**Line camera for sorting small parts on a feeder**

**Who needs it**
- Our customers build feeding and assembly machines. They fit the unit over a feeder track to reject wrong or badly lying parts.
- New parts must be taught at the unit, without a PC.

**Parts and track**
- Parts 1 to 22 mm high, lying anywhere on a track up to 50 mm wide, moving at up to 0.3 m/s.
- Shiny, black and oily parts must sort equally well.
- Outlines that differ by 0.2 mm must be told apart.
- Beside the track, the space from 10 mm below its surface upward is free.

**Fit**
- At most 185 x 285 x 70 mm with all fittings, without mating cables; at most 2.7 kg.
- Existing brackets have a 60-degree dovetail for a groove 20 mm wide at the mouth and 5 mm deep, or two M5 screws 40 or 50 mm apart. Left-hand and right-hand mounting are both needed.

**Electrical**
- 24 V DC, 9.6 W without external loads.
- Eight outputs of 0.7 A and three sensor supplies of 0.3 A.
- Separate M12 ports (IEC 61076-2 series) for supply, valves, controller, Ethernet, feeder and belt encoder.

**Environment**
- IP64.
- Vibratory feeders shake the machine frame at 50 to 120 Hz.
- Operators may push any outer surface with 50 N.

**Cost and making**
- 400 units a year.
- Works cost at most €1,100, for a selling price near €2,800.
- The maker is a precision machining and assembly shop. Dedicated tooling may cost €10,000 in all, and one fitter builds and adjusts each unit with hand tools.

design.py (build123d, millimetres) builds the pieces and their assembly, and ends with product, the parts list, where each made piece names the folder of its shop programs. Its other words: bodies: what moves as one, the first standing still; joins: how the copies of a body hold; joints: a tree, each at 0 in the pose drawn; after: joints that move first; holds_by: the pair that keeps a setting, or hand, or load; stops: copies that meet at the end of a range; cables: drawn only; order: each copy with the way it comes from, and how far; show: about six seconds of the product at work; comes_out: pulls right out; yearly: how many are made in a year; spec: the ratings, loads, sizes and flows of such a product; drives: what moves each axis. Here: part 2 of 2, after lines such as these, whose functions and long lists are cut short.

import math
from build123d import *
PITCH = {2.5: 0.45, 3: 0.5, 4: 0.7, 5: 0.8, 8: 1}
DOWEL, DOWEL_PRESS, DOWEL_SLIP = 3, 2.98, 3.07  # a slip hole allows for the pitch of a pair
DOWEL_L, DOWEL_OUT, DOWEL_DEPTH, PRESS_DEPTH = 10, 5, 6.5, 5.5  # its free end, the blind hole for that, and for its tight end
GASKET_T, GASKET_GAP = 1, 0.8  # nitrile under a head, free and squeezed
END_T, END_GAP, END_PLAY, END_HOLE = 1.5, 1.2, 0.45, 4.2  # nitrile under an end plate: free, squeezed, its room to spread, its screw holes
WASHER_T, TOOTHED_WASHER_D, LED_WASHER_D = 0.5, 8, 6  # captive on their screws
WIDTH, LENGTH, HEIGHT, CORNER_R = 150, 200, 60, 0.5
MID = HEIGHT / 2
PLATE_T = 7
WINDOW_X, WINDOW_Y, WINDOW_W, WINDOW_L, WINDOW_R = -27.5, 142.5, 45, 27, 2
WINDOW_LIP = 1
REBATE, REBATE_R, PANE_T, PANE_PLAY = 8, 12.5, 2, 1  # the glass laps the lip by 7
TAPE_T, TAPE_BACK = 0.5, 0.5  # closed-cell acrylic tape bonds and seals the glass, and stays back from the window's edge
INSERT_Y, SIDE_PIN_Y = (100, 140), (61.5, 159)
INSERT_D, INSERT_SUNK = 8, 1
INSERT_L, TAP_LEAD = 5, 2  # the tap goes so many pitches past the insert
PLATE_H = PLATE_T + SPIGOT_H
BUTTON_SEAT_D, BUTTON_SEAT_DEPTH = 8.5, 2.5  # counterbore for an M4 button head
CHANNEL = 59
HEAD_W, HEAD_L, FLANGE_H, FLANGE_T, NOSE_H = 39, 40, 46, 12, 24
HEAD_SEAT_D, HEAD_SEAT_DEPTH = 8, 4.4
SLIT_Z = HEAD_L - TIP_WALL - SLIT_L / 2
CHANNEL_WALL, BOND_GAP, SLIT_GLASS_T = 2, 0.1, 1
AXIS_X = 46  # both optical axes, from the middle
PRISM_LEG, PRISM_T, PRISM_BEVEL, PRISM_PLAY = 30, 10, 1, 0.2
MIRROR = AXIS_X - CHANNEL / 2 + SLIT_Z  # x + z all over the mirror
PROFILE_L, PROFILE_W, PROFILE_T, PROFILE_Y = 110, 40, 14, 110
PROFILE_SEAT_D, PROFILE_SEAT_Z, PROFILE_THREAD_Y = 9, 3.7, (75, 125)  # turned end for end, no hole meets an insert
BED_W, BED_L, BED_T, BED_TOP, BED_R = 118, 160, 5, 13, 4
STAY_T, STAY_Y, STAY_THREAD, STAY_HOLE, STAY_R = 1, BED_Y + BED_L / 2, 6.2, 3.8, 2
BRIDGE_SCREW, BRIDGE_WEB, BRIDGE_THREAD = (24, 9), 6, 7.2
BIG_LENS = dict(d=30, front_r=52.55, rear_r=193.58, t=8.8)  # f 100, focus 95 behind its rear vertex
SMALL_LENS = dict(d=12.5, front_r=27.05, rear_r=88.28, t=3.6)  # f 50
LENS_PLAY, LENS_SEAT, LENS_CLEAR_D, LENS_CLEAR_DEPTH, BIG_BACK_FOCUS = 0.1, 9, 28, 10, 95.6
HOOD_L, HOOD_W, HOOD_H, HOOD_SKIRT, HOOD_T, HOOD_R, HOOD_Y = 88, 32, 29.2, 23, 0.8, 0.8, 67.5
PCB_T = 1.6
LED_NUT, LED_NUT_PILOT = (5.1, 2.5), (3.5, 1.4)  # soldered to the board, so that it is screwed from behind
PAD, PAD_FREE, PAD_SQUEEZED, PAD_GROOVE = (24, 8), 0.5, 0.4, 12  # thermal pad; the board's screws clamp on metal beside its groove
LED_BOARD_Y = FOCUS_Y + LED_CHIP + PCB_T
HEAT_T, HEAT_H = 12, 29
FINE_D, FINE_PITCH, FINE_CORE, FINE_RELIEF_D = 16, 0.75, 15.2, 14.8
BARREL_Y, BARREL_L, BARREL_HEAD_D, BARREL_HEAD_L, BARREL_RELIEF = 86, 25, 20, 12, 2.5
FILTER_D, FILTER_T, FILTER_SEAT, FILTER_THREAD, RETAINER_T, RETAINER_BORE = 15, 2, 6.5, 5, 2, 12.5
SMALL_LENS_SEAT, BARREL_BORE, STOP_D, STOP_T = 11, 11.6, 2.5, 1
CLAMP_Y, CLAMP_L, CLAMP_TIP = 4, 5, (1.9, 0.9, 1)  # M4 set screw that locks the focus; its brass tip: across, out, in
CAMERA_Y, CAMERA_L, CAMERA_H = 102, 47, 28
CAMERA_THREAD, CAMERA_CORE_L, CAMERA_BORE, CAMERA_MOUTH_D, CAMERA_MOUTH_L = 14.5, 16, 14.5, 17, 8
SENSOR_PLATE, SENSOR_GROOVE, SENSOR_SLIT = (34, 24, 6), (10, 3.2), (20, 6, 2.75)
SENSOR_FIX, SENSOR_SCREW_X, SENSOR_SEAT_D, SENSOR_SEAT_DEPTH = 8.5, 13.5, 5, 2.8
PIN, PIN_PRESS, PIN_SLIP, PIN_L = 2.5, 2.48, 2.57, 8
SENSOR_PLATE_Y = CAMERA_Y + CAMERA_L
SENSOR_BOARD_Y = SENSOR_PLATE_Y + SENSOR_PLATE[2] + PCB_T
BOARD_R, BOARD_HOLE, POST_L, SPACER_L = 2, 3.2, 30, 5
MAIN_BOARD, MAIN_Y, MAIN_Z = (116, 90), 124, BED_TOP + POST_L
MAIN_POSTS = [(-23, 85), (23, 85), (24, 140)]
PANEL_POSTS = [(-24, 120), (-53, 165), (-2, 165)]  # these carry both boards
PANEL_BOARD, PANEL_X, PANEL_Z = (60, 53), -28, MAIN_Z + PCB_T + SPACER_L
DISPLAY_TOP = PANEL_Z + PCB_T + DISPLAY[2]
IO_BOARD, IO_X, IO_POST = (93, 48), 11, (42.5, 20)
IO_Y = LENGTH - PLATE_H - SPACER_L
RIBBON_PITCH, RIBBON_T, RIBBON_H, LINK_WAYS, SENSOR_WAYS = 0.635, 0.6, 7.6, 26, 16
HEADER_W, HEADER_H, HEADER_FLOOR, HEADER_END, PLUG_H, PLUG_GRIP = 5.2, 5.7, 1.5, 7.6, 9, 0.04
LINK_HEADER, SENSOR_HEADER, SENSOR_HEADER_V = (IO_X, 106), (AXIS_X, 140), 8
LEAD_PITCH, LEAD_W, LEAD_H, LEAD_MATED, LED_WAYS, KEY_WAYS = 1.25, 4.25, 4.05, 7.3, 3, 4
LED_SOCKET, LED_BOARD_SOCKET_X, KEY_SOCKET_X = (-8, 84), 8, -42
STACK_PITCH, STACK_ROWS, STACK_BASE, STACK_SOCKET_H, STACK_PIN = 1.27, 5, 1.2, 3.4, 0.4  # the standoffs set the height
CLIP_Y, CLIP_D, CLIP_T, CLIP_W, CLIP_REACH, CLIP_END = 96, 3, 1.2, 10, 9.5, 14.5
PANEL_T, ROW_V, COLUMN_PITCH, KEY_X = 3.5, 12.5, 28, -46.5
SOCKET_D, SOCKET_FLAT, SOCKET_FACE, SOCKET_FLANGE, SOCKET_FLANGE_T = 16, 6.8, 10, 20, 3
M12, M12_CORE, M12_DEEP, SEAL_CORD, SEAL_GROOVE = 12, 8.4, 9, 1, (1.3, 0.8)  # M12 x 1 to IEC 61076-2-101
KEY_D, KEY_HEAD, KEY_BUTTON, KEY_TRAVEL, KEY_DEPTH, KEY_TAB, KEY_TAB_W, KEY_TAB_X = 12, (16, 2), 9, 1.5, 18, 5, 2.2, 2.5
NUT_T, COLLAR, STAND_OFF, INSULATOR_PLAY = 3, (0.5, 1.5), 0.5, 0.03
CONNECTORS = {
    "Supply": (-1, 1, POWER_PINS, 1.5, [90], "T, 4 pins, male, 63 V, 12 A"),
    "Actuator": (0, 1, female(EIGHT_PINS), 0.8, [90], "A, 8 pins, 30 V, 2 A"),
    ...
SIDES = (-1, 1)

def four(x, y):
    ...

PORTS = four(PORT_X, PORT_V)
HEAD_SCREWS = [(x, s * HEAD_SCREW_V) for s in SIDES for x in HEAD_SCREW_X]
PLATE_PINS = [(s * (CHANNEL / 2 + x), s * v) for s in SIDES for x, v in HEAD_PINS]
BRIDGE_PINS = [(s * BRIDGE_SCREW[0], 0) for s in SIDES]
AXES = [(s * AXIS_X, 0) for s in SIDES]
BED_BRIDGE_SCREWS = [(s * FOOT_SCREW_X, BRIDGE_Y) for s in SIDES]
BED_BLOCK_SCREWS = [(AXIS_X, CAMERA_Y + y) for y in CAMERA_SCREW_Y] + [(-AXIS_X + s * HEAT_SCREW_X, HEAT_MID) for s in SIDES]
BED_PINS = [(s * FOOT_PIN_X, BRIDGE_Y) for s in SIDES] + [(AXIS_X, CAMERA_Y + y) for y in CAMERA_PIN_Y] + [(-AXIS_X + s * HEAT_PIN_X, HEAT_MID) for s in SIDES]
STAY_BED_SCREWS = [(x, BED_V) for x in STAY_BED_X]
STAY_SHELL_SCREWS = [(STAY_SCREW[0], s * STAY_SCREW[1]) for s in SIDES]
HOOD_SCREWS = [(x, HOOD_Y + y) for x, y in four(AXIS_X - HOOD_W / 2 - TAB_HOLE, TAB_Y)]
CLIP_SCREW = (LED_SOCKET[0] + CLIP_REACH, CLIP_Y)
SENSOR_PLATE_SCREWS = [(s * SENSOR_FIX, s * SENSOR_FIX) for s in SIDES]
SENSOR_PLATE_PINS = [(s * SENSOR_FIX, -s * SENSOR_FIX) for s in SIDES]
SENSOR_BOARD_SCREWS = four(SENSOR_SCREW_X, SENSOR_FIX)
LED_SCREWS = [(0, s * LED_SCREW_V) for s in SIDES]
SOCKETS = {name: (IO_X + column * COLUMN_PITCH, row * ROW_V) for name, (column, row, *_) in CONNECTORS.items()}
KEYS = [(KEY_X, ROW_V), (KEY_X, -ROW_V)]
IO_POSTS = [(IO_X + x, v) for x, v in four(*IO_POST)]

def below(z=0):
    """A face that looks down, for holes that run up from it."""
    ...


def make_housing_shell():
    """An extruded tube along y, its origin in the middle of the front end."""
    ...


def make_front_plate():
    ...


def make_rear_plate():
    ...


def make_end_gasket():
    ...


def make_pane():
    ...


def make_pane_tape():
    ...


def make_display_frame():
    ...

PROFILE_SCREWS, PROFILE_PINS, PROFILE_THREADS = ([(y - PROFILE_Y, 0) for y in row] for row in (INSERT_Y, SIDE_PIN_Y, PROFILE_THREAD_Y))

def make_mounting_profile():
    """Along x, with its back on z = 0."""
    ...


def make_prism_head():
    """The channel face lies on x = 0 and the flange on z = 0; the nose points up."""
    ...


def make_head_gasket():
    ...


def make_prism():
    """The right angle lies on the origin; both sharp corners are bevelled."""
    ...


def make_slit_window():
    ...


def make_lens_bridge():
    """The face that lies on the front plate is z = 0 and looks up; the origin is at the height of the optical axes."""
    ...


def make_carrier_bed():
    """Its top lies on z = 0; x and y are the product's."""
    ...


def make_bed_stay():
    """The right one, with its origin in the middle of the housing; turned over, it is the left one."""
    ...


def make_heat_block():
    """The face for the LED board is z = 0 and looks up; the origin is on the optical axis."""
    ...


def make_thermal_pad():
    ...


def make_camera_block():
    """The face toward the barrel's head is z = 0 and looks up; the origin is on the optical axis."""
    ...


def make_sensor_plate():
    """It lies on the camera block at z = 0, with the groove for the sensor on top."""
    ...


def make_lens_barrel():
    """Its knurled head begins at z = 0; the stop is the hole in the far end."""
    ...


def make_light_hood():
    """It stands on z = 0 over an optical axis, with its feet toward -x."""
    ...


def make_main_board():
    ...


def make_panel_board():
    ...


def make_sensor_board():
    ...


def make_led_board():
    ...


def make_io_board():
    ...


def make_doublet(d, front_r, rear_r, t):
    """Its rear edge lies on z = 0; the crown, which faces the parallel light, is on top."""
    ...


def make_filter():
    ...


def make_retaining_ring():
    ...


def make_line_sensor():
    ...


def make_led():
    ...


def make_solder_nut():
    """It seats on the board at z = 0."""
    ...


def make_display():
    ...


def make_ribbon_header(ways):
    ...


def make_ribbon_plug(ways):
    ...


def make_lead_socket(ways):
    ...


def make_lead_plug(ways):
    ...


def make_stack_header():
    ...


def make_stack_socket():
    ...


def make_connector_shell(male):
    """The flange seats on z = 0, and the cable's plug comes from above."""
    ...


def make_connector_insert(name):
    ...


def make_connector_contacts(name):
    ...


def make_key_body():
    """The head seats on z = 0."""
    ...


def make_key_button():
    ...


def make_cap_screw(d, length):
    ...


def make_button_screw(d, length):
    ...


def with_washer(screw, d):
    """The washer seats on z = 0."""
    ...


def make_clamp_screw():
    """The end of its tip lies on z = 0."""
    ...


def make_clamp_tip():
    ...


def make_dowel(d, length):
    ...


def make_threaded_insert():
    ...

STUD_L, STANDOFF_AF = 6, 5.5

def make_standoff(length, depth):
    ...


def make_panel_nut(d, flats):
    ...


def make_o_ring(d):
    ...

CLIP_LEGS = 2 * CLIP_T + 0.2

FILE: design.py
def make_cable_clip():
    """A closed P: the cable runs along y above x = 0, the screw is at +x."""
    with BuildPart() as clip:
        with BuildSketch(Plane.XZ):
            with Locations((0, CLIP_D / 2 + CLIP_T)):
                Circle(CLIP_D / 2 + CLIP_T)
            Rectangle(CLIP_END, CLIP_LEGS, align=(Align.MIN, Align.MIN))
            with Locations((0, CLIP_D / 2 + CLIP_T)):
                Circle(CLIP_D / 2, mode=Mode.SUBTRACT)
            with Locations((0, CLIP_T)):
                Rectangle(CLIP_END, CLIP_LEGS - 2 * CLIP_T, align=(Align.MIN, Align.MIN), mode=Mode.SUBTRACT)
        extrude(amount=CLIP_W / 2, both=True)
        with Locations((CLIP_REACH, 0)):
            Hole(4.4 / 2)
    return clip.part


# ---------------------------------------------------------------- places
def forward(x, y, v=0):
    """z toward the heads and y up, v above mid-height."""
    return Location((x, y, MID + v), (90, 0, 0))


def rearward(x, y, v=0):
    """z toward the rear plate and y down."""
    return Location((x, y, MID + v), (-90, 0, 0))


def outward(side, x, y):
    """z out of a narrow side and x along the housing."""
    return Plane((side * x, y, MID), (0, 1, 0), (side, 0, 0)).location


def head_place(side):
    return forward(side * CHANNEL / 2, -GASKET_GAP) * Rot(0, 0, 90 - side * 90)


MAIN_TOP, IO_FRONT, SEAT_Y = MAIN_Z + PCB_T, IO_Y - PCB_T, LENGTH - PANEL_T
LINK_PLACES = [Pos(*LINK_HEADER, MAIN_TOP), forward(IO_X, IO_FRONT)]
SENSOR_PLACES = [Pos(*SENSOR_HEADER, MAIN_TOP), rearward(AXIS_X, SENSOR_BOARD_Y, SENSOR_HEADER_V)]
LED_LEAD_Y = LED_BOARD_Y - PCB_T - LEAD_W / 2
LED_PLACES = [Location((*LED_SOCKET, MAIN_TOP + LEAD_W / 2), (90, 0, 0)), Plane((LED_BOARD_SOCKET_X - AXIS_X, LED_LEAD_Y, MID), (0, 0, 1), (1, 0, 0)).location]
KEY_PLACE = forward(IO_X + KEY_SOCKET_X, IO_FRONT) * Rot(0, 0, 90)

if __name__ == "__main__":
    head, head_gasket, end_gasket, prism, slit_window = make_prism_head(), make_head_gasket(), make_end_gasket(), make_prism(), make_slit_window()
    big_lens, hood, insert = make_doublet(**BIG_LENS), make_light_hood(), make_threaded_insert()
    connector_seal, key_seal = make_o_ring(SOCKET_D), make_o_ring(KEY_D)
    head_screw, carrier_screw, profile_screw = make_cap_screw(4, 14), make_button_screw(4, 12), make_cap_screw(5, 12)
    plate_screw, led_screw = with_washer(carrier_screw, TOOTHED_WASHER_D), with_washer(make_cap_screw(2.5, 16), LED_WASHER_D)
    stay, stay_screw, solder_nut = make_bed_stay(), make_cap_screw(3, 6), make_solder_nut()
    block_screw, board_screw, sensor_screw, small_screw = make_cap_screw(3, 10), make_button_screw(3, 5), make_cap_screw(2.5, 8), make_cap_screw(2.5, 6)
    dowel, pin = make_dowel(DOWEL, DOWEL_L), make_dowel(PIN, PIN_L)
    post, spacer = make_standoff(POST_L, 6), make_standoff(SPACER_L, 4)
    link_header, link_plug = make_ribbon_header(LINK_WAYS), make_ribbon_plug(LINK_WAYS)
    sensor_header, sensor_plug = make_ribbon_header(SENSOR_WAYS), make_ribbon_plug(SENSOR_WAYS)
    led_socket, led_plug = make_lead_socket(LED_WAYS), make_lead_plug(LED_WAYS)
    female_shell, connector_nut = make_connector_shell(False), make_panel_nut(SOCKET_D, 19)
    key_body, key_button, key_nut = make_key_body(), make_key_button(), make_panel_nut(KEY_D, 14)
    seat = {name: rearward(x, SEAT_Y, v) for name, (x, v) in SOCKETS.items()}
    barrel, sensor_plate = rearward(AXIS_X, BARREL_Y), rearward(AXIS_X, SENSOR_PLATE_Y)
    sensor_board, led_board = forward(AXIS_X, SENSOR_BOARD_Y), forward(-AXIS_X, LED_BOARD_Y)
    clamp = outward(1, AXIS_X + FINE_D / 2, CAMERA_Y + CLAMP_Y)
    profile, under_bed = outward(-1, WIDTH / 2, PROFILE_Y), below(BED_TOP - BED_T)

    assembly = Compound(children=[
        Pos(0, PLATE_T, MID) * make_housing_shell(),  # Housing shell-1
        rearward(0, 0) * make_front_plate(),  # Front plate-1
        forward(0, LENGTH) * make_rear_plate(),  # Rear plate-1
        rearward(0, PLATE_T - END_GAP) * end_gasket,  # End gasket-1
        forward(0, LENGTH - PLATE_T + END_GAP) * end_gasket,  # End gasket-2
        *[forward(x, BUTTON_SEAT_DEPTH + WASHER_T, v) * plate_screw for x, v in PORTS],  # Plate screw
        *[rearward(x, LENGTH - BUTTON_SEAT_DEPTH - WASHER_T, v) * plate_screw for x, v in PORTS],  # Plate screw
        Pos(WINDOW_X, WINDOW_Y, HEIGHT - WINDOW_LIP - TAPE_T) * make_pane_tape(),  # Pane tape-1
        Pos(WINDOW_X, WINDOW_Y, HEIGHT - WINDOW_LIP - TAPE_T - PANE_T) * make_pane(),  # Pane-1
        *[outward(s, WIDTH / 2 - INSERT_SUNK, y) * insert for s in SIDES for y in INSERT_Y],  # Threaded insert

        *[head_place(s) * head for s in SIDES],  # Prism head
        *[head_place(s) * Pos(0, 0, -GASKET_GAP) * head_gasket for s in SIDES],  # Head gasket
        *[head_place(s) * Pos(CHANNEL_WALL, 0, MIRROR - CHANNEL_WALL - PRISM_LEG) * prism for s in SIDES],  # Prism
        *[head_place(s) * Pos(0, 0, SLIT_Z) * slit_window for s in SIDES],  # Slit window
        *[head_place(s) * Pos(x, v, FLANGE_T - HEAD_SEAT_DEPTH) * head_screw for s in SIDES for x, v in HEAD_SCREWS],  # Head screw
        *[rearward(x, -DOWEL_OUT, v) * dowel for x, v in PLATE_PINS],  # Dowel
        *[forward(x, PLATE_H + DOWEL_OUT, v) * dowel for x, v in BRIDGE_PINS],  # Dowel

        profile * make_mounting_profile(),  # Mounting profile-1
        *[profile * Pos(x, y, PROFILE_SEAT_Z) * profile_screw for x, y in PROFILE_SCREWS],  # Profile screw
        *[profile * Pos(x, y, -DOWEL_OUT) * dowel for x, y in PROFILE_PINS],  # Dowel

        Pos(0, 0, BED_TOP) * make_carrier_bed(),  # Carrier bed-1
        *[Pos(x, y, BED_TOP - BED_T) * dowel for x, y in BED_PINS],  # Dowel
        forward(0, PLATE_H) * make_lens_bridge(),  # Lens bridge-1
        *[forward(x, PLATE_H + LENS_SEAT) * big_lens for x, _ in AXES],  # Large lens
        *[rearward(x, PLATE_H + BRIDGE_WEB, v) * carrier_screw for x, v in four(*BRIDGE_SCREW)],  # Carrier screw
        *[Pos(x, y) * under_bed * carrier_screw for x, y in BED_BRIDGE_SCREWS],  # Carrier screw
        *[Pos(x, y) * under_bed * block_screw for x, y in BED_BLOCK_SCREWS],  # Block screw
        *[Pos(s * AXIS_X, HOOD_Y, BED_TOP) * Rot(0, 0, 90 - s * 90) * hood for s in SIDES],  # Light hood
        *[Pos(x, y, BED_TOP + HOOD_T) * board_screw for x, y in HOOD_SCREWS],  # Hood screw

        led_board * make_heat_block(),  # Heat block-1
        led_board * Pos(0, 0, -PAD_SQUEEZED) * make_thermal_pad(),  # Thermal pad-1
        led_board * make_led_board(),  # LED board-1
        led_board * Pos(0, 0, PCB_T) * make_led(),  # LED-1
        *[led_board * Pos(x, v, PCB_T) * solder_nut for x, v in LED_SCREWS],  # Solder nut
        *[led_board * Pos(x, v) * below(-HEAT_T) * led_screw for x, v in LED_SCREWS],  # LED screw

        forward(AXIS_X, CAMERA_Y) * make_camera_block(),  # Camera block-1
        barrel * make_lens_barrel(),  # Lens barrel-1
        forward(AXIS_X, BARREL_Y + SMALL_LENS_SEAT) * make_doublet(**SMALL_LENS),  # Small lens-1
        barrel * Pos(0, 0, FILTER_SEAT - FILTER_T) * make_filter(),  # Filter-1
        barrel * Pos(0, 0, FILTER_SEAT - FILTER_T - RETAINER_T) * make_retaining_ring(),  # Retaining ring-1
        clamp * make_clamp_screw(),  # Clamp screw-1
        clamp * make_clamp_tip(),  # Clamp tip-1
        sensor_plate * make_sensor_plate(),  # Sensor plate-1
        *[sensor_plate * Pos(x, y, -PIN_L / 2) * pin for x, y in SENSOR_PLATE_PINS],  # Sensor pin
        *[sensor_plate * Pos(x, y, SENSOR_PLATE[2] - SENSOR_SEAT_DEPTH) * sensor_screw for x, y in SENSOR_PLATE_SCREWS],  # Sensor plate screw
        sensor_board * make_sensor_board(),  # Sensor board-1
        sensor_board * Pos(0, 0, PCB_T) * make_line_sensor(),  # Line sensor-1
        *[sensor_board * Pos(x, v) * below() * small_screw for x, v in SENSOR_BOARD_SCREWS],  # Small screw

        forward(0, STAY_Y) * Rot(0, 180, 0) * stay,  # Bed stay-1
        forward(0, STAY_Y + STAY_T) * stay,  # Bed stay-2
        *[rearward(s * x, STAY_Y + STAY_T, v) * small_screw for s in SIDES for x, v in STAY_BED_SCREWS],  # Small screw
        *[rearward(s * x, STAY_Y + STAY_T, v) * stay_screw for s in SIDES for x, v in STAY_SHELL_SCREWS],  # Stay screw

        *[Pos(x, y, BED_TOP) * post for x, y in MAIN_POSTS + PANEL_POSTS],  # Long standoff
        Pos(0, MAIN_Y, MAIN_Z) * make_main_board(),  # Main board-1
        *[Pos(x, y, MAIN_TOP) * board_screw for x, y in MAIN_POSTS],  # Board screw
        *[Pos(x, y, MAIN_TOP) * spacer for x, y in PANEL_POSTS],  # Short standoff
        Pos(WINDOW_X, WINDOW_Y, MAIN_TOP) * make_stack_header(),  # Stacking header-1
        Pos(WINDOW_X, WINDOW_Y, PANEL_Z - STACK_SOCKET_H) * make_stack_socket(),  # Stacking socket-1
        Pos(PANEL_X, WINDOW_Y, PANEL_Z) * make_panel_board(),  # Panel board-1
        *[Pos(x, y, PANEL_Z + PCB_T) * board_screw for x, y in PANEL_POSTS],  # Board screw
        Pos(WINDOW_X, WINDOW_Y, PANEL_Z + PCB_T) * make_display(),  # Display-1
        Pos(WINDOW_X, WINDOW_Y, DISPLAY_TOP) * make_display_frame(),  # Display frame-1
        *[place * link_header for place in LINK_PLACES],  # Link header
        *[place * link_plug for place in LINK_PLACES],  # Link ribbon plug
        *[place * sensor_header for place in SENSOR_PLACES],  # Sensor header
        *[place * sensor_plug for place in SENSOR_PLACES],  # Sensor ribbon plug
        *[place * led_socket for place in LED_PLACES],  # Lighting socket
        *[place * led_plug for place in LED_PLACES],  # Lighting plug
        Pos(LED_SOCKET[0], CLIP_Y, BED_TOP) * make_cable_clip(),  # Cable clip-1
        Pos(*CLIP_SCREW, BED_TOP + CLIP_LEGS) * make_button_screw(4, 8),  # Clip screw-1

        *[forward(x, LENGTH - PLATE_H, v) * spacer for x, v in IO_POSTS],  # Short standoff
        forward(IO_X, IO_Y) * make_io_board(),  # IO board-1
        *[forward(x, IO_FRONT, v) * board_screw for x, v in IO_POSTS],  # Board screw
        KEY_PLACE * make_lead_socket(KEY_WAYS),  # Key socket-1
        KEY_PLACE * make_lead_plug(KEY_WAYS),  # Key plug-1
        *[rearward(x, LENGTH, v) * key_body for x, v in KEYS],  # Key body
        *[rearward(x, LENGTH, v) * key_button for x, v in KEYS],  # Key button
        *[rearward(x, LENGTH + SEAL_GROOVE[1] - SEAL_CORD / 2, v) * key_seal for x, v in KEYS],  # Key seal
        *[forward(x, SEAT_Y, v) * key_nut for x, v in KEYS],  # Key nut
        *[place * Pos(0, 0, SEAL_CORD / 2 - SEAL_GROOVE[1]) * connector_seal for place in seat.values()],  # Connector seal
        *[place * Pos(0, 0, PANEL_T) * connector_nut for place in seat.values()],  # Connector nut
        seat["Supply"] * make_connector_shell(True),  # Supply connector-1
        seat["Supply"] * make_connector_insert("Supply"),  # Supply insulator-1
        seat["Supply"] * make_connector_contacts("Supply"),  # Supply contacts-1
        seat["Actuator"] * female_shell,  # Actuator connector-1
        seat["Actuator"] * make_connector_insert("Actuator"),  # Actuator insulator-1
        seat["Actuator"] * make_connector_contacts("Actuator"),  # Actuator contacts-1
        seat["PLC"] * female_shell,  # PLC connector-1
        seat["PLC"] * make_connector_insert("PLC"),  # PLC insulator-1
        seat["PLC"] * make_connector_contacts("PLC"),  # PLC contacts-1
        seat["Ethernet"] * female_shell,  # Ethernet connector-1
        seat["Ethernet"] * make_connector_insert("Ethernet"),  # Ethernet insulator-1
        seat["Ethernet"] * make_connector_contacts("Ethernet"),  # Ethernet contacts-1
        seat["Feeder"] * female_shell,  # Feeder connector-1
        seat["Feeder"] * make_connector_insert("Feeder"),  # Feeder insulator-1
        seat["Feeder"] * make_connector_contacts("Feeder"),  # Feeder contacts-1
        seat["Encoder"] * female_shell,  # Encoder connector-1
        seat["Encoder"] * make_connector_insert("Encoder"),  # Encoder insulator-1
        seat["Encoder"] * make_connector_contacts("Encoder"),  # Encoder contacts-1
    ])


# ---------------------------------------------------------------- the product
def made(folder, material, finish, **more):
    return {"folder": folder, "material": material, "finish": finish, **more}


def bought(name, material, finish, grams, **more):
    return {"bought": name, "material": material, "finish": finish, "grams": grams, **more}


def thread(male, d, pitch, start, end):
    return {"male": male, "d": d, "pitch": pitch, "from": [0, 0, start], "to": [0, 0, end]}


def copies(name, *numbers):
    return [f"{name}-{n}" for n in numbers]


def put(names, way=None, travel=20):
    names = [names] if isinstance(names, str) else names
    return {"put": names, "from": way, "travel": travel} if way else {"put": names}


def cable(d, finish, corners, radius):
    """A cable that runs straight from corner to corner and turns each with that radius."""
    spots = [Vector(c) for c in corners]
    ways = [(b - a).normalized() for a, b in zip(spots, spots[1:])]
    through = [(spots[0], ways[0])]
    for spot, before, after in zip(spots[1:], ways, ways[1:]):
        reach = radius * math.tan(math.radians(before.get_angle(after)) / 2)
        through += [(spot - before * reach, before), (spot + after * reach, after)]
    through.append((spots[-1], ways[-1]))
    through = [now for now, last in zip(through, [None] + through) if not last or (now[0] - last[0]).length > 0.01]
    return {"d": d, "finish": finish, "through": [["frame", [round(c, 3) for c in spot], [round(c, 3) for c in way]] for spot, way in through]}


def ribbon(ways, x, corners, radius):
    """A flat cable, core by core; corners are (y, z)."""
    return [cable(RIBBON_T, "grey plastic", [(x + (k - (ways - 1) / 2) * RIBBON_PITCH, y, z) for y, z in corners], radius) for k in range(ways)]


def lighting_core(k, colour):
    """One of three cores, which close up where they pass the clip."""
    x, bunched, z = LED_SOCKET[0] + k * LEAD_PITCH, LED_SOCKET[0] + k * CLIP_D / LED_WAYS, MID + k * LEAD_PITCH
    return cable(WIRE_D, f"{colour} plastic", [(x, LED_SOCKET[1] - LEAD_MATED, LEAD_Z), (x, LEAD_TURN_Y, LEAD_Z), (bunched, LEAD_TURN_Y, CLIP_Z),
                                               (bunched, LED_LEAD_Y, CLIP_Z), (x, LED_LEAD_Y, z), (LEAD_END_X, LED_LEAD_Y, z)], LEAD_R)


def connector_pieces(name):
    rating = CONNECTORS[name][5]
    unit = f"circular connector M12 {rating}, {name} port, rear mount with solder pins, IP67"
    mate = [] if "male" in rating else [thread(False, M12, 1, SOCKET_FACE - M12_DEEP, SOCKET_FACE)]
    return {f"{name} connector": bought(unit, "brass, nickel plated", "nickel", 15, threads=[thread(True, SOCKET_D, 1.5, 0, SOCKET_FACE), *mate]),
            f"{name} insulator": bought(unit, "pa66", "black plastic", 2),
            f"{name} contacts": bought(unit, "brass, gold plated", "gold", 0.8)}


def connector_copies(name):
    return [f"{name} {part}-1" for part in ("connector", "insulator", "contacts")]


ALLOY, SATIN, BLACK = "aluminium 6061-T6", "matt anodised aluminium", "black anodised aluminium"
KEY, CLAMP = "panel push button 12 mm, momentary, raised, sealed, 2 A", "set screw with brass tip M4 x 5, socket 2"
FRONT, REAR, ABOVE, BENEATH, LEFT, RIGHT = [0, -1, 0], [0, 1, 0], [0, 0, 1], [0, 0, -1], [-1, 0, 0], [1, 0, 0]
RIBBON_Z, RIBBON_DROP, LEAD_R, WIRE_D = MAIN_TOP + RIBBON_H, MAIN_Y + MAIN_BOARD[1] / 2 + 1.5, 6, 0.9
LOOP_Y, LOOP_Z, LOOP_R = 80, 15, 1.85  # the link ribbon's two loops let the rear plate come far enough out to unplug it
LOOP_TOP = RIBBON_Z + 2 * LOOP_R
LEAD_Z, LEAD_TURN_Y, CLIP_Z = MAIN_TOP + LEAD_W / 2, LED_SOCKET[1] - LEAD_MATED - LEAD_R, BED_TOP + CLIP_T + CLIP_D / 2
LEAD_END_X, KEY_TAB_Y, KEY_PLUG_Y = LED_BOARD_SOCKET_X - AXIS_X + LEAD_MATED, LENGTH - KEY_DEPTH - KEY_TAB + 1, IO_FRONT - LEAD_MATED
KEY_PLUG_X, KEY_TURN_Y = IO_X + KEY_SOCKET_X, KEY_PLUG_Y - 4  # the wires leave their tabs toward mid-height, and so pass over the stay
KEY_WIRES = [(x + s * KEY_TAB_X, MID + v - math.copysign(KEY_TAB_W / 2, v), MID + math.copysign((1 - s / 2) * LEAD_PITCH, v)) for x, v in KEYS for s in SIDES]
BARREL_IN = 360 * (CAMERA_Y - BARREL_Y - BARREL_HEAD_L) / FINE_PITCH
BARREL_OUT, CLAMP_OUT = 360 * CAMERA_CORE_L / FINE_PITCH, round(360 * (CLAMP_L - CLAMP_TIP[1] / 2) / PITCH[4])

product = {
    "name": "Checkbox Compact line camera for sorting parts",
    "yearly": 400,
    "pieces": {
        "Housing shell": made("housing_shell", "aluminium 6063-T6", SATIN),
        "Front plate": made("front_plate", ALLOY, SATIN),
        "Rear plate": made("rear_plate", ALLOY, SATIN),
        "Prism head": made("prism_head", ALLOY, SATIN),
        "Mounting profile": made("mounting_profile", ALLOY, SATIN),
        "End gasket": made("end_gasket", "rubber NBR", "black rubber"),
        "Head gasket": made("head_gasket", "rubber NBR", "black rubber"),
        "Pane tape": made("pane_tape", "foam", "grey foam"),
        "Display frame": made("display_frame", "foam", "grey foam"),
        "Carrier bed": made("carrier_bed", ALLOY, BLACK),
        "Bed stay": made("bed_stay", "stainless steel 304", "stainless steel"),
        "Lens bridge": made("lens_bridge", ALLOY, BLACK),
        "Heat block": made("heat_block", ALLOY, BLACK),
        "Camera block": made("camera_block", ALLOY, BLACK, threads=[thread(False, FINE_D, FINE_PITCH, 0, -CAMERA_THREAD)]),
        "Sensor plate": made("sensor_plate", ALLOY, BLACK),
        "Lens barrel": made("lens_barrel", ALLOY, BLACK, threads=[thread(True, FINE_D, FINE_PITCH, BARREL_HEAD_L + BARREL_RELIEF, BARREL_L), thread(False, FINE_D, FINE_PITCH, 0, FILTER_THREAD)]),
        "Light hood": made("light_hood", "aluminium 5052-H32", BLACK),
        "Thermal pad": made("thermal_pad", "silicone", "#8fb4d9 rubber"),
        "Main board": made("main_board", "FR4", "green plastic"),
        "IO board": made("io_board", "FR4", "green plastic"),
        "Sensor board": made("sensor_board", "FR4", "green plastic"),
        "LED board": made("led_board", "FR4", "black plastic"),
        "Panel board": made("panel_board", "FR4", "green plastic"),

        "Pane": bought("cover glass 59 x 41 x 2, chemically toughened, edges ground", "glass", "clear glass", 11.5),
        "Prism": bought("right-angle prism 30 x 30 x 10, borosilicate crown glass, long face aluminised", "glass", "clear glass", 11.3),
        "Slit window": bought("filter glass window 27.3 x 5.8 x 1, passes 630 nm", "glass", "#2c2c2a gloss plastic", 0.4),
        "Large lens": bought("achromatic doublet 30 mm, f 100 mm, coated 400-700 nm", "glass", "clear glass", 14.1),
        "Small lens": bought("achromatic doublet 12.5 mm, f 50 mm, coated 400-700 nm", "glass", "clear glass", 1),
        "Filter": bought("band-pass filter 15 x 2, 630 nm", "glass", "red glass", 0.9),
        "Retaining ring": bought("threaded retaining ring for optics M16 x 0.75", "aluminium", BLACK, 0.4, threads=[thread(True, FINE_D, FINE_PITCH, 0, RETAINER_T)]),
        "Line sensor": bought("CMOS line sensor, 2048 pixels of 14 um, 25 MHz, 5 V, ceramic package with window", "ceramic", "#4a4048 plastic", 2.5),
        "LED": bought("power LED 3535, red 630 nm, 2.1 V 0.3 W", "ceramic", "red glass", 0.05),
        "Display": bought("graphic LCD 128 x 64 with backlight, 52 x 36, 3.3 V", "glass", "#9897a0 plastic", 12),
        "Link header": bought("keyed box header 2 x 13, 1.27 mm pitch, 1 A", "lcp", "black plastic", 0.9),
        "Link ribbon plug": bought("keyed ribbon cable plug 2 x 13, 1.27 mm pitch, 1 A", "pbt", "dark grey plastic", 0.9),
        "Sensor header": bought("keyed box header 2 x 8, 1.27 mm pitch, 1 A", "lcp", "black plastic", 0.6),
        "Sensor ribbon plug": bought("keyed ribbon cable plug 2 x 8, 1.27 mm pitch, 1 A", "pbt", "dark grey plastic", 0.6),
        "Lighting socket": bought("JST GH connector, 3 pins, side entry, 1 A", "pa9t", "beige plastic", 0.15),
        "Lighting plug": bought("JST GH latching plug, 3 pins, 1 A", "pbt", "white plastic", 0.1),
        "Key socket": bought("JST GH connector, 4 pins, top entry, 1 A", "pa9t", "beige plastic", 0.2),
        "Key plug": bought("JST GH latching plug, 4 pins, 1 A", "pbt", "white plastic", 0.1),
        "Stacking header": bought("pin header 2 x 5, 1.27 mm pitch, surface mount", "lcp", "black plastic", 0.1),
        "Stacking socket": bought("pin socket 2 x 5, 1.27 mm pitch, surface mount", "lcp", "black plastic", 0.15),
        **{piece: entry for name in CONNECTORS for piece, entry in connector_pieces(name).items()},
        "Connector nut": bought("panel nut M16 x 1.5, 19 across flats", "brass, nickel plated", "nickel", 2.8, threads=[thread(False, SOCKET_D, 1.5, 0, NUT_T)]),
        "Connector seal": {"bought": "ORING 16x1", "material": "rubber NBR"},
        "Key body": bought(KEY, "stainless steel 304", "stainless steel", 5, threads=[thread(True, KEY_D, 0.75, 0, -KEY_D)]),
        "Key button": bought(KEY, "stainless steel 304", "stainless steel", 0.8),
        "Key seal": {"bought": "ORING 12x1", "material": "rubber NBR"},
        "Key nut": bought("panel nut M12 x 0.75, 14 across flats", "nickel brass", "nickel", 1.1, threads=[thread(False, KEY_D, 0.75, 0, NUT_T)]),

        "Threaded insert": bought("threaded insert M5, M8 x 1 outside, 5 long", "stainless steel 303", "nickel", 1.2,
                                  threads=[thread(True, INSERT_D, PITCH[8], 0, -INSERT_L), thread(False, 5, PITCH[5], 0, -INSERT_L)]),

        "Long standoff": bought("brass standoff M3 x 30 with a 6 mm stud, tapped 6 deep", "brass", "brass", 6.7,
                                threads=[thread(True, 3, PITCH[3], 0, -STUD_L), thread(False, 3, PITCH[3], POST_L, POST_L - 6)]),
        "Short standoff": bought("brass standoff M3 x 5 with a 6 mm stud, tapped 4 deep", "brass", "brass", 1.2,
                                 threads=[thread(True, 3, PITCH[3], 0, -STUD_L), thread(False, 3, PITCH[3], SPACER_L, SPACER_L - 4)]),
        "Cable clip": bought("nylon P-clip 3 mm, 10 wide, M4, black", "pa6", "black plastic", 0.5, flexible=True),
        "Head screw": {"bought": "ISO4762 M4x14", "finish": "nickel"},
        "Profile screw": {"bought": "ISO4762 M5x12", "finish": "nickel"},
        "Plate screw": bought("button head socket screw M4 x 12 with captive toothed washer", "stainless steel 304", "stainless steel", 1.7,
                              threads=[thread(True, 4, PITCH[4], 0, WASHER_T - 12)]),
        "LED screw": bought("socket cap screw M2.5 x 16 with captive washer", "stainless steel 304", "stainless steel", 0.9,
                            threads=[thread(True, 2.5, PITCH[2.5], 0, WASHER_T - 16)]),
        "Solder nut": bought("surface-mount nut M2.5, 5.1 x 2.5, with pilot", "steel, tinned", "zinc steel", 0.35,
                             threads=[thread(False, 2.5, PITCH[2.5], -LED_NUT_PILOT[1], LED_NUT[1])]),
        "Clamp screw": bought(CLAMP, "steel, 45H", "black steel", 0.25, threads=[thread(True, 4, PITCH[4], CLAMP_TIP[1], CLAMP_L)]),
        "Clamp tip": bought(CLAMP, "brass", "brass", 0.046),
        "Stay screw": {"bought": "ISO4762 M3x6", "finish": "stainless steel"},
        "Carrier screw": {"bought": "ISO7380 M4x12", "finish": "stainless steel"},
        "Clip screw": {"bought": "ISO7380 M4x8", "finish": "stainless steel"},
        "Block screw": {"bought": "ISO4762 M3x10", "finish": "stainless steel"},
        "Hood screw": {"bought": "ISO7380 M3x5", "finish": "stainless steel"},
        "Board screw": {"bought": "ISO7380 M3x5", "finish": "stainless steel"},
        "Sensor plate screw": {"bought": "ISO4762 M2.5x8", "finish": "stainless steel"},
        "Small screw": {"bought": "ISO4762 M2.5x6", "finish": "stainless steel"},
        "Dowel": {"bought": "ISO2338 3x10"},
        "Sensor pin": {"bought": "ISO2338 2.5x8"},
    },
    "bodies": {
        "frame": [],
        "start key": ["Key button-1"],
        "teach key": ["Key button-2"],
        "barrel": ["Lens barrel-1", "Small lens-1", "Filter-1", "Retaining ring-1"],
        "clamp": ["Clamp screw-1", "Clamp tip-1"],
    },
    # Screws, standoffs, panel nuts and the retaining ring also take medium threadlocker, which no join names
    "joins": [
        *[[f"{part}-{n}", f"Prism head-{n}", "glue"] for n in (1, 2) for part in ("Prism", "Slit window")],
        *[[lens, "Lens bridge-1", "glue"] for lens in copies("Large lens", 1, 2)],
        ["Small lens-1", "Lens barrel-1", "glue"],
        *[["Pane tape-1", face, "glue"] for face in ("Pane-1", "Housing shell-1")],  # the tape sticks on both sides
        *[[insert, "Housing shell-1", "glue"] for insert in copies("Threaded insert", 1, 2, 3, 4)],  # set to depth in high-strength threadlocker
        ["Display frame-1", "Display-1", "glue"],  # the foam is self-adhesive
        ["Thermal pad-1", "Heat block-1", "glue"],  # the pad is self-adhesive on this side
        *[[dowel, "Front plate-1", "press"] for dowel in copies("Dowel", *range(1, 7))],
        *[[dowel, "Mounting profile-1", "press"] for dowel in copies("Dowel", 7, 8)],
        *[[dowel, "Carrier bed-1", "press"] for dowel in copies("Dowel", *range(9, 15))],
        *[[pin, "Camera block-1", "press"] for pin in copies("Sensor pin", 1, 2)],
        *[[part, "Main board-1", "solder"] for part in ("Link header-1", "Sensor header-1", "Lighting socket-1", "Stacking header-1")],
        *[[part, "IO board-1", "solder"] for part in ("Link header-2", "Key socket-1", *[f"{name} contacts-1" for name in CONNECTORS])],
        *[[part, "Sensor board-1", "solder"] for part in ("Line sensor-1", "Sensor header-2")],
        *[[part, "LED board-1", "solder"] for part in ("LED-1", "Lighting socket-2", *copies("Solder nut", 1, 2))],
        *[[part, "Panel board-1", "solder"] for part in ("Display-1", "Stacking socket-1")],  # the display's tail is soldered and its back taped down
        *[[f"{plug}-{n}", f"{socket}-{n}", "press"] for n in (1, 2)
          for plug, socket in (("Link ribbon plug", "Link header"), ("Sensor ribbon plug", "Sensor header"), ("Lighting plug", "Lighting socket"))],
        ["Key plug-1", "Key socket-1", "press"],
    ],
    # No axis is driven. Fingers press the keys; the focus is set and locked when the unit is built.
    "drives": [],
    "joints": [
        *[{"name": key, "type": "slide", "on": "frame", "moves": key, "at": [x, LENGTH + KEY_HEAD[1], MID + v], "axis": FRONT, "range": [0, KEY_TRAVEL]}
          for key, (x, v) in zip(("start key", "teach key"), KEYS)],
        {"name": "lock", "type": "screw", "on": "frame", "moves": "clamp", "at": [AXIS_X + FINE_D / 2, CAMERA_Y + CLAMP_Y, MID], "axis": RIGHT, "pitch": PITCH[4],
         "range": [0, CLAMP_OUT], "comes_out": True, "holds_by": ["Clamp tip-1", "Lens barrel-1"]},
        {"name": "focus", "type": "screw", "on": "frame", "moves": "barrel", "at": [AXIS_X, CAMERA_Y, MID], "axis": FRONT, "pitch": FINE_PITCH,
         "range": [-BARREL_IN, BARREL_OUT], "after": {"lock": 360}, "comes_out": True, "holds_by": ["Clamp tip-1", "Lens barrel-1"]},
    ],
    "stops": [{"joint": "lock", "at": 0, "between": ["Clamp tip-1", "Lens barrel-1"]},
              {"joint": "focus", "at": -BARREL_IN, "between": ["Lens barrel-1", "Camera block-1"]}],
    # Rails   24 V: 12 A supply connector, 10 A fuse, suppressor and reverse-polarity switch on the I/O board. 0.4 A for the unit, 8 x 0.7 A for the outputs
    #         and 3 x 0.3 A for sensors make 6.9 A; with every output at its limit, 8.5 A.
    #         Each port's own 24 V for sensors has a resettable fuse of 0.5 A, and the encoder's 5 V one of 0.2 A.
    #         5 V: step-down converter on the I/O board, 0.8 A, of which 0.7 go over two cores of the link ribbon to the main board.
    #         3.3 V, 0.4 A: regulator on the main board. The I/O and sensor boards make their own 3.3 V.
    # Loads   Line sensor, 5 V 0.07 A: clocked by the logic chip and read by the converter on its board, over the sensor ribbon.
    #         Three buffers on that board shift its clock, start and end of line between 3.3 and 5 V.
    #         LED, 5 V 0.14 A: current source on its board, strobed by the logic chip, over the three-core lighting lead.
    #         Display, 3.3 V 0.04 A: written by the processor over the stacking header.
    #         Keys: two wires each, soldered to their tabs and plugged into the I/O board, then the link ribbon.
    #         Four nozzle valves, feeder, belt, ready and fault, 24 V 0.7 A each: high-side switches on the I/O board, which limit at 0.9 A.
    #         Jam sensor, key lock, start and teach: optocouplers with shunted LEDs, off up to 5 V and on from 15 V (IEC 61131-2, type 1).
    #         Ethernet: transformer, with 2 mm free round the line side.
    #         Belt encoder: two RS-485 receivers, each behind a TVS array at the socket.
    # Earth   Supply pin 4, the I/O board's four screw pads, its standoffs, the rear plate. Each connector's shell, and so each cable's shield, is clamped on a bare
    #         land of that plate. The plate screws' toothed washers and bare threads lead on to shell and front plate, bare lands to the heads, the stays to the carrier.
    # Stop    The watchdog resets the processor and frees the logic chip's pins, which drops every output. The emergency stop belongs to the host machine.
    "cables": [
        *ribbon(LINK_WAYS, IO_X, [(LINK_HEADER[1] - HEADER_W / 2, RIBBON_Z), (LOOP_Y, RIBBON_Z), (LOOP_Y, LOOP_TOP), (RIBBON_DROP, LOOP_TOP), (RIBBON_DROP, LOOP_Z),
                                  (IO_FRONT - RIBBON_H, LOOP_Z), (IO_FRONT - RIBBON_H, MID - HEADER_W / 2)], LOOP_R),
        *ribbon(SENSOR_WAYS, AXIS_X, [(SENSOR_HEADER[1] + HEADER_W / 2, RIBBON_Z), (RIBBON_DROP, RIBBON_Z), (RIBBON_DROP, MID - 5), (SENSOR_BOARD_Y + RIBBON_H, MID - 5),
                                      (SENSOR_BOARD_Y + RIBBON_H, MID + SENSOR_HEADER_V - HEADER_W / 2)], 3.15),
        *[lighting_core(k, colour) for k, colour in enumerate(("red", "black", "yellow"), -1)],
        *[cable(WIRE_D, "blue plastic", [(x, KEY_TAB_Y, z), (x, KEY_TAB_Y, end), (KEY_PLUG_X - 7, KEY_TURN_Y, end), (KEY_PLUG_X, KEY_TURN_Y, end), (KEY_PLUG_X, KEY_PLUG_Y, end)], 3.5)
          for x, z, end in KEY_WIRES],
    ],
    "order": [
        put("Front plate-1"),
        put(copies("Dowel", 1, 2, 3, 4), FRONT),
        put(copies("Dowel", 5, 6), REAR),
        {"group": "bridge", "steps": [put("Lens bridge-1"), put(copies("Large lens", 1, 2), FRONT)]},
        put("@bridge", REAR),
        put(copies("Carrier screw", 1, 2, 3, 4), REAR),
        {"group": "lighting", "steps": [
            put("Heat block-1"), put("Thermal pad-1", FRONT),
            {"group": "LED board", "steps": [put("LED board-1"), put(["LED-1", "Lighting socket-2", *copies("Solder nut", 1, 2)], FRONT)]},
            put("@LED board", FRONT), put(copies("LED screw", 1, 2), REAR)]},
        {"group": "barrel", "steps": [
            put("Lens barrel-1"), put("Small lens-1", FRONT), put("Filter-1", FRONT), put("Retaining ring-1", FRONT)]},
        {"group": "sensor", "steps": [put("Sensor board-1"), put("Line sensor-1", FRONT), put("Sensor header-2", REAR)]},
        {"group": "camera", "steps": [
            put("Camera block-1"), put("@barrel", FRONT), put(["Clamp screw-1", "Clamp tip-1"], RIGHT),
            put(copies("Sensor pin", 1, 2), REAR), put("Sensor plate-1", REAR),
            put(copies("Sensor plate screw", 1, 2), REAR), put("@sensor", REAR), put(copies("Small screw", 1, 2, 3, 4), REAR)]},
        {"group": "carrier", "steps": [
            put("Carrier bed-1"), put(copies("Dowel", *range(9, 15)), ABOVE),
            put("@camera", ABOVE), put("@lighting", ABOVE), put(copies("Block screw", 1, 2, 3, 4), BENEATH)]},
        put("@carrier", BENEATH),
        put(copies("Carrier screw", 5, 6), BENEATH),
        put(copies("Light hood", 1, 2), ABOVE, 40),
        put(copies("Hood screw", 1, 2, 3, 4), ABOVE, 40),
        put("Lighting plug-2", RIGHT, 8),
        put("Cable clip-1", ABOVE, 40),
        put("Clip screw-1", ABOVE, 40),
        put("Sensor ribbon plug-2", REAR),
        put(copies("Long standoff", *range(1, 7)), ABOVE, 45),
        {"group": "main board", "steps": [put("Main board-1"), put(["Link header-1", "Sensor header-1", "Lighting socket-1", "Stacking header-1"], ABOVE)]},
        put("@main board", ABOVE),
        put(copies("Board screw", 1, 2, 3) + copies("Short standoff", 1, 2, 3), ABOVE),
        put(["Link ribbon plug-1", "Sensor ribbon plug-1"], ABOVE),
        put("Lighting plug-1", FRONT, 10),
        {"group": "panel", "steps": [put("Panel board-1"), put("Stacking socket-1", BENEATH), put("Display-1", ABOVE), put("Display frame-1", ABOVE)]},
        put("@panel", ABOVE),
        put(copies("Board screw", 4, 5, 6), ABOVE),
        # Here the heads go onto their dowels for a while: the LED is centred and the sensor rolled true by their screws from the rear,
        # and the barrel is focused and clamped from the right
        put("End gasket-1", REAR, 180),
        {"group": "pane", "steps": [put("Pane-1"), put("Pane tape-1", ABOVE)]},
        {"group": "shell", "steps": [
            put("Housing shell-1"), {"put": ["@pane"], "path": [[0, 0, -10], [0, 90, 0]]},
            put(copies("Threaded insert", 1, 2), LEFT), put(copies("Threaded insert", 3, 4), RIGHT)]},
        put("@shell", REAR, 180),
        put(copies("Plate screw", 1, 2, 3, 4), FRONT),
        put(copies("Bed stay", 1, 2), REAR, 30),
        put(copies("Small screw", 5, 6, 7, 8) + copies("Stay screw", 1, 2, 3, 4), REAR, 30),
        # With the flange up, the prism is lowered dry onto its pads and held down; only then is it glued, through the wells at its sides
        *[step for n, channel in ((1, RIGHT), (2, LEFT)) for step in (
            {"group": f"head {n}", "steps": [put(f"Prism head-{n}"), put(f"Slit window-{n}", channel), put(f"Prism-{n}", REAR, 45), put(f"Head gasket-{n}", REAR)]},
            put(f"@head {n}", FRONT))],
        put(copies("Head screw", *range(1, 9)), FRONT, 50),
        *[{"group": f"{name} port", "steps": [put(connector_copies(name)), put(f"Connector seal-{n}", REAR, 25)]} for n, name in enumerate(CONNECTORS, 1)],
        *[{"group": f"key {n}", "steps": [put([f"Key body-{n}", f"Key button-{n}"]), put(f"Key seal-{n}", FRONT, 30)]} for n in (1, 2)],
        # The connectors go into the board one by one and stand loose in it, so that each finds its hole in the rear plate; their pins are soldered last
        {"group": "I/O board", "steps": [put("IO board-1"), put(["Link header-2", "Key socket-1"], FRONT), *[put(f"@{name} port", REAR) for name in CONNECTORS]]},
        {"group": "rear", "steps": [
            put("Rear plate-1"), put("@key 1", REAR, 30), put("@key 2", REAR, 30), put(copies("Key nut", 1, 2), FRONT, 25),
            put(copies("Short standoff", 4, 5, 6, 7), FRONT), put("@I/O board", FRONT, 35), put(copies("Connector nut", *range(1, 7)), REAR),
            put(copies("Board screw", 7, 8, 9, 10), FRONT),
            put("End gasket-2", FRONT, 30), put(["Key plug-1", "Link ribbon plug-2"], FRONT)]},
        put("@rear", REAR, 40),
        put(copies("Plate screw", 5, 6, 7, 8), REAR),
        {"group": "profile", "steps": [put("Mounting profile-1"), put(copies("Dowel", 7, 8), RIGHT)]},
        put("@profile", LEFT),
        put(copies("Profile screw", 1, 2), LEFT, 25),
    ],
    # The teach key takes a sample's shadow; the start key then sets the unit sorting.
    "show": [
        {"move": {"teach key": KEY_TRAVEL}, "seconds": 0.6}, {"move": {"teach key": 0}, "seconds": 0.4},
        {"light": True, "seconds": 1.5}, {"light": False, "seconds": 0.5},
        {"move": {"start key": KEY_TRAVEL}, "seconds": 0.6}, {"move": {"start key": 0}, "seconds": 0.4},
        {"light": True, "seconds": 2},
    ],
    "spec": {"size": [164, 256.9, 60], "grams": 2325, "volts": 24, "watts": 9.6, "ip": 64,
             "mates": [["Threaded insert-3", "M5"], ["Mounting profile-1", "M5"], ["Actuator connector-1", "M12x1"]]},
}
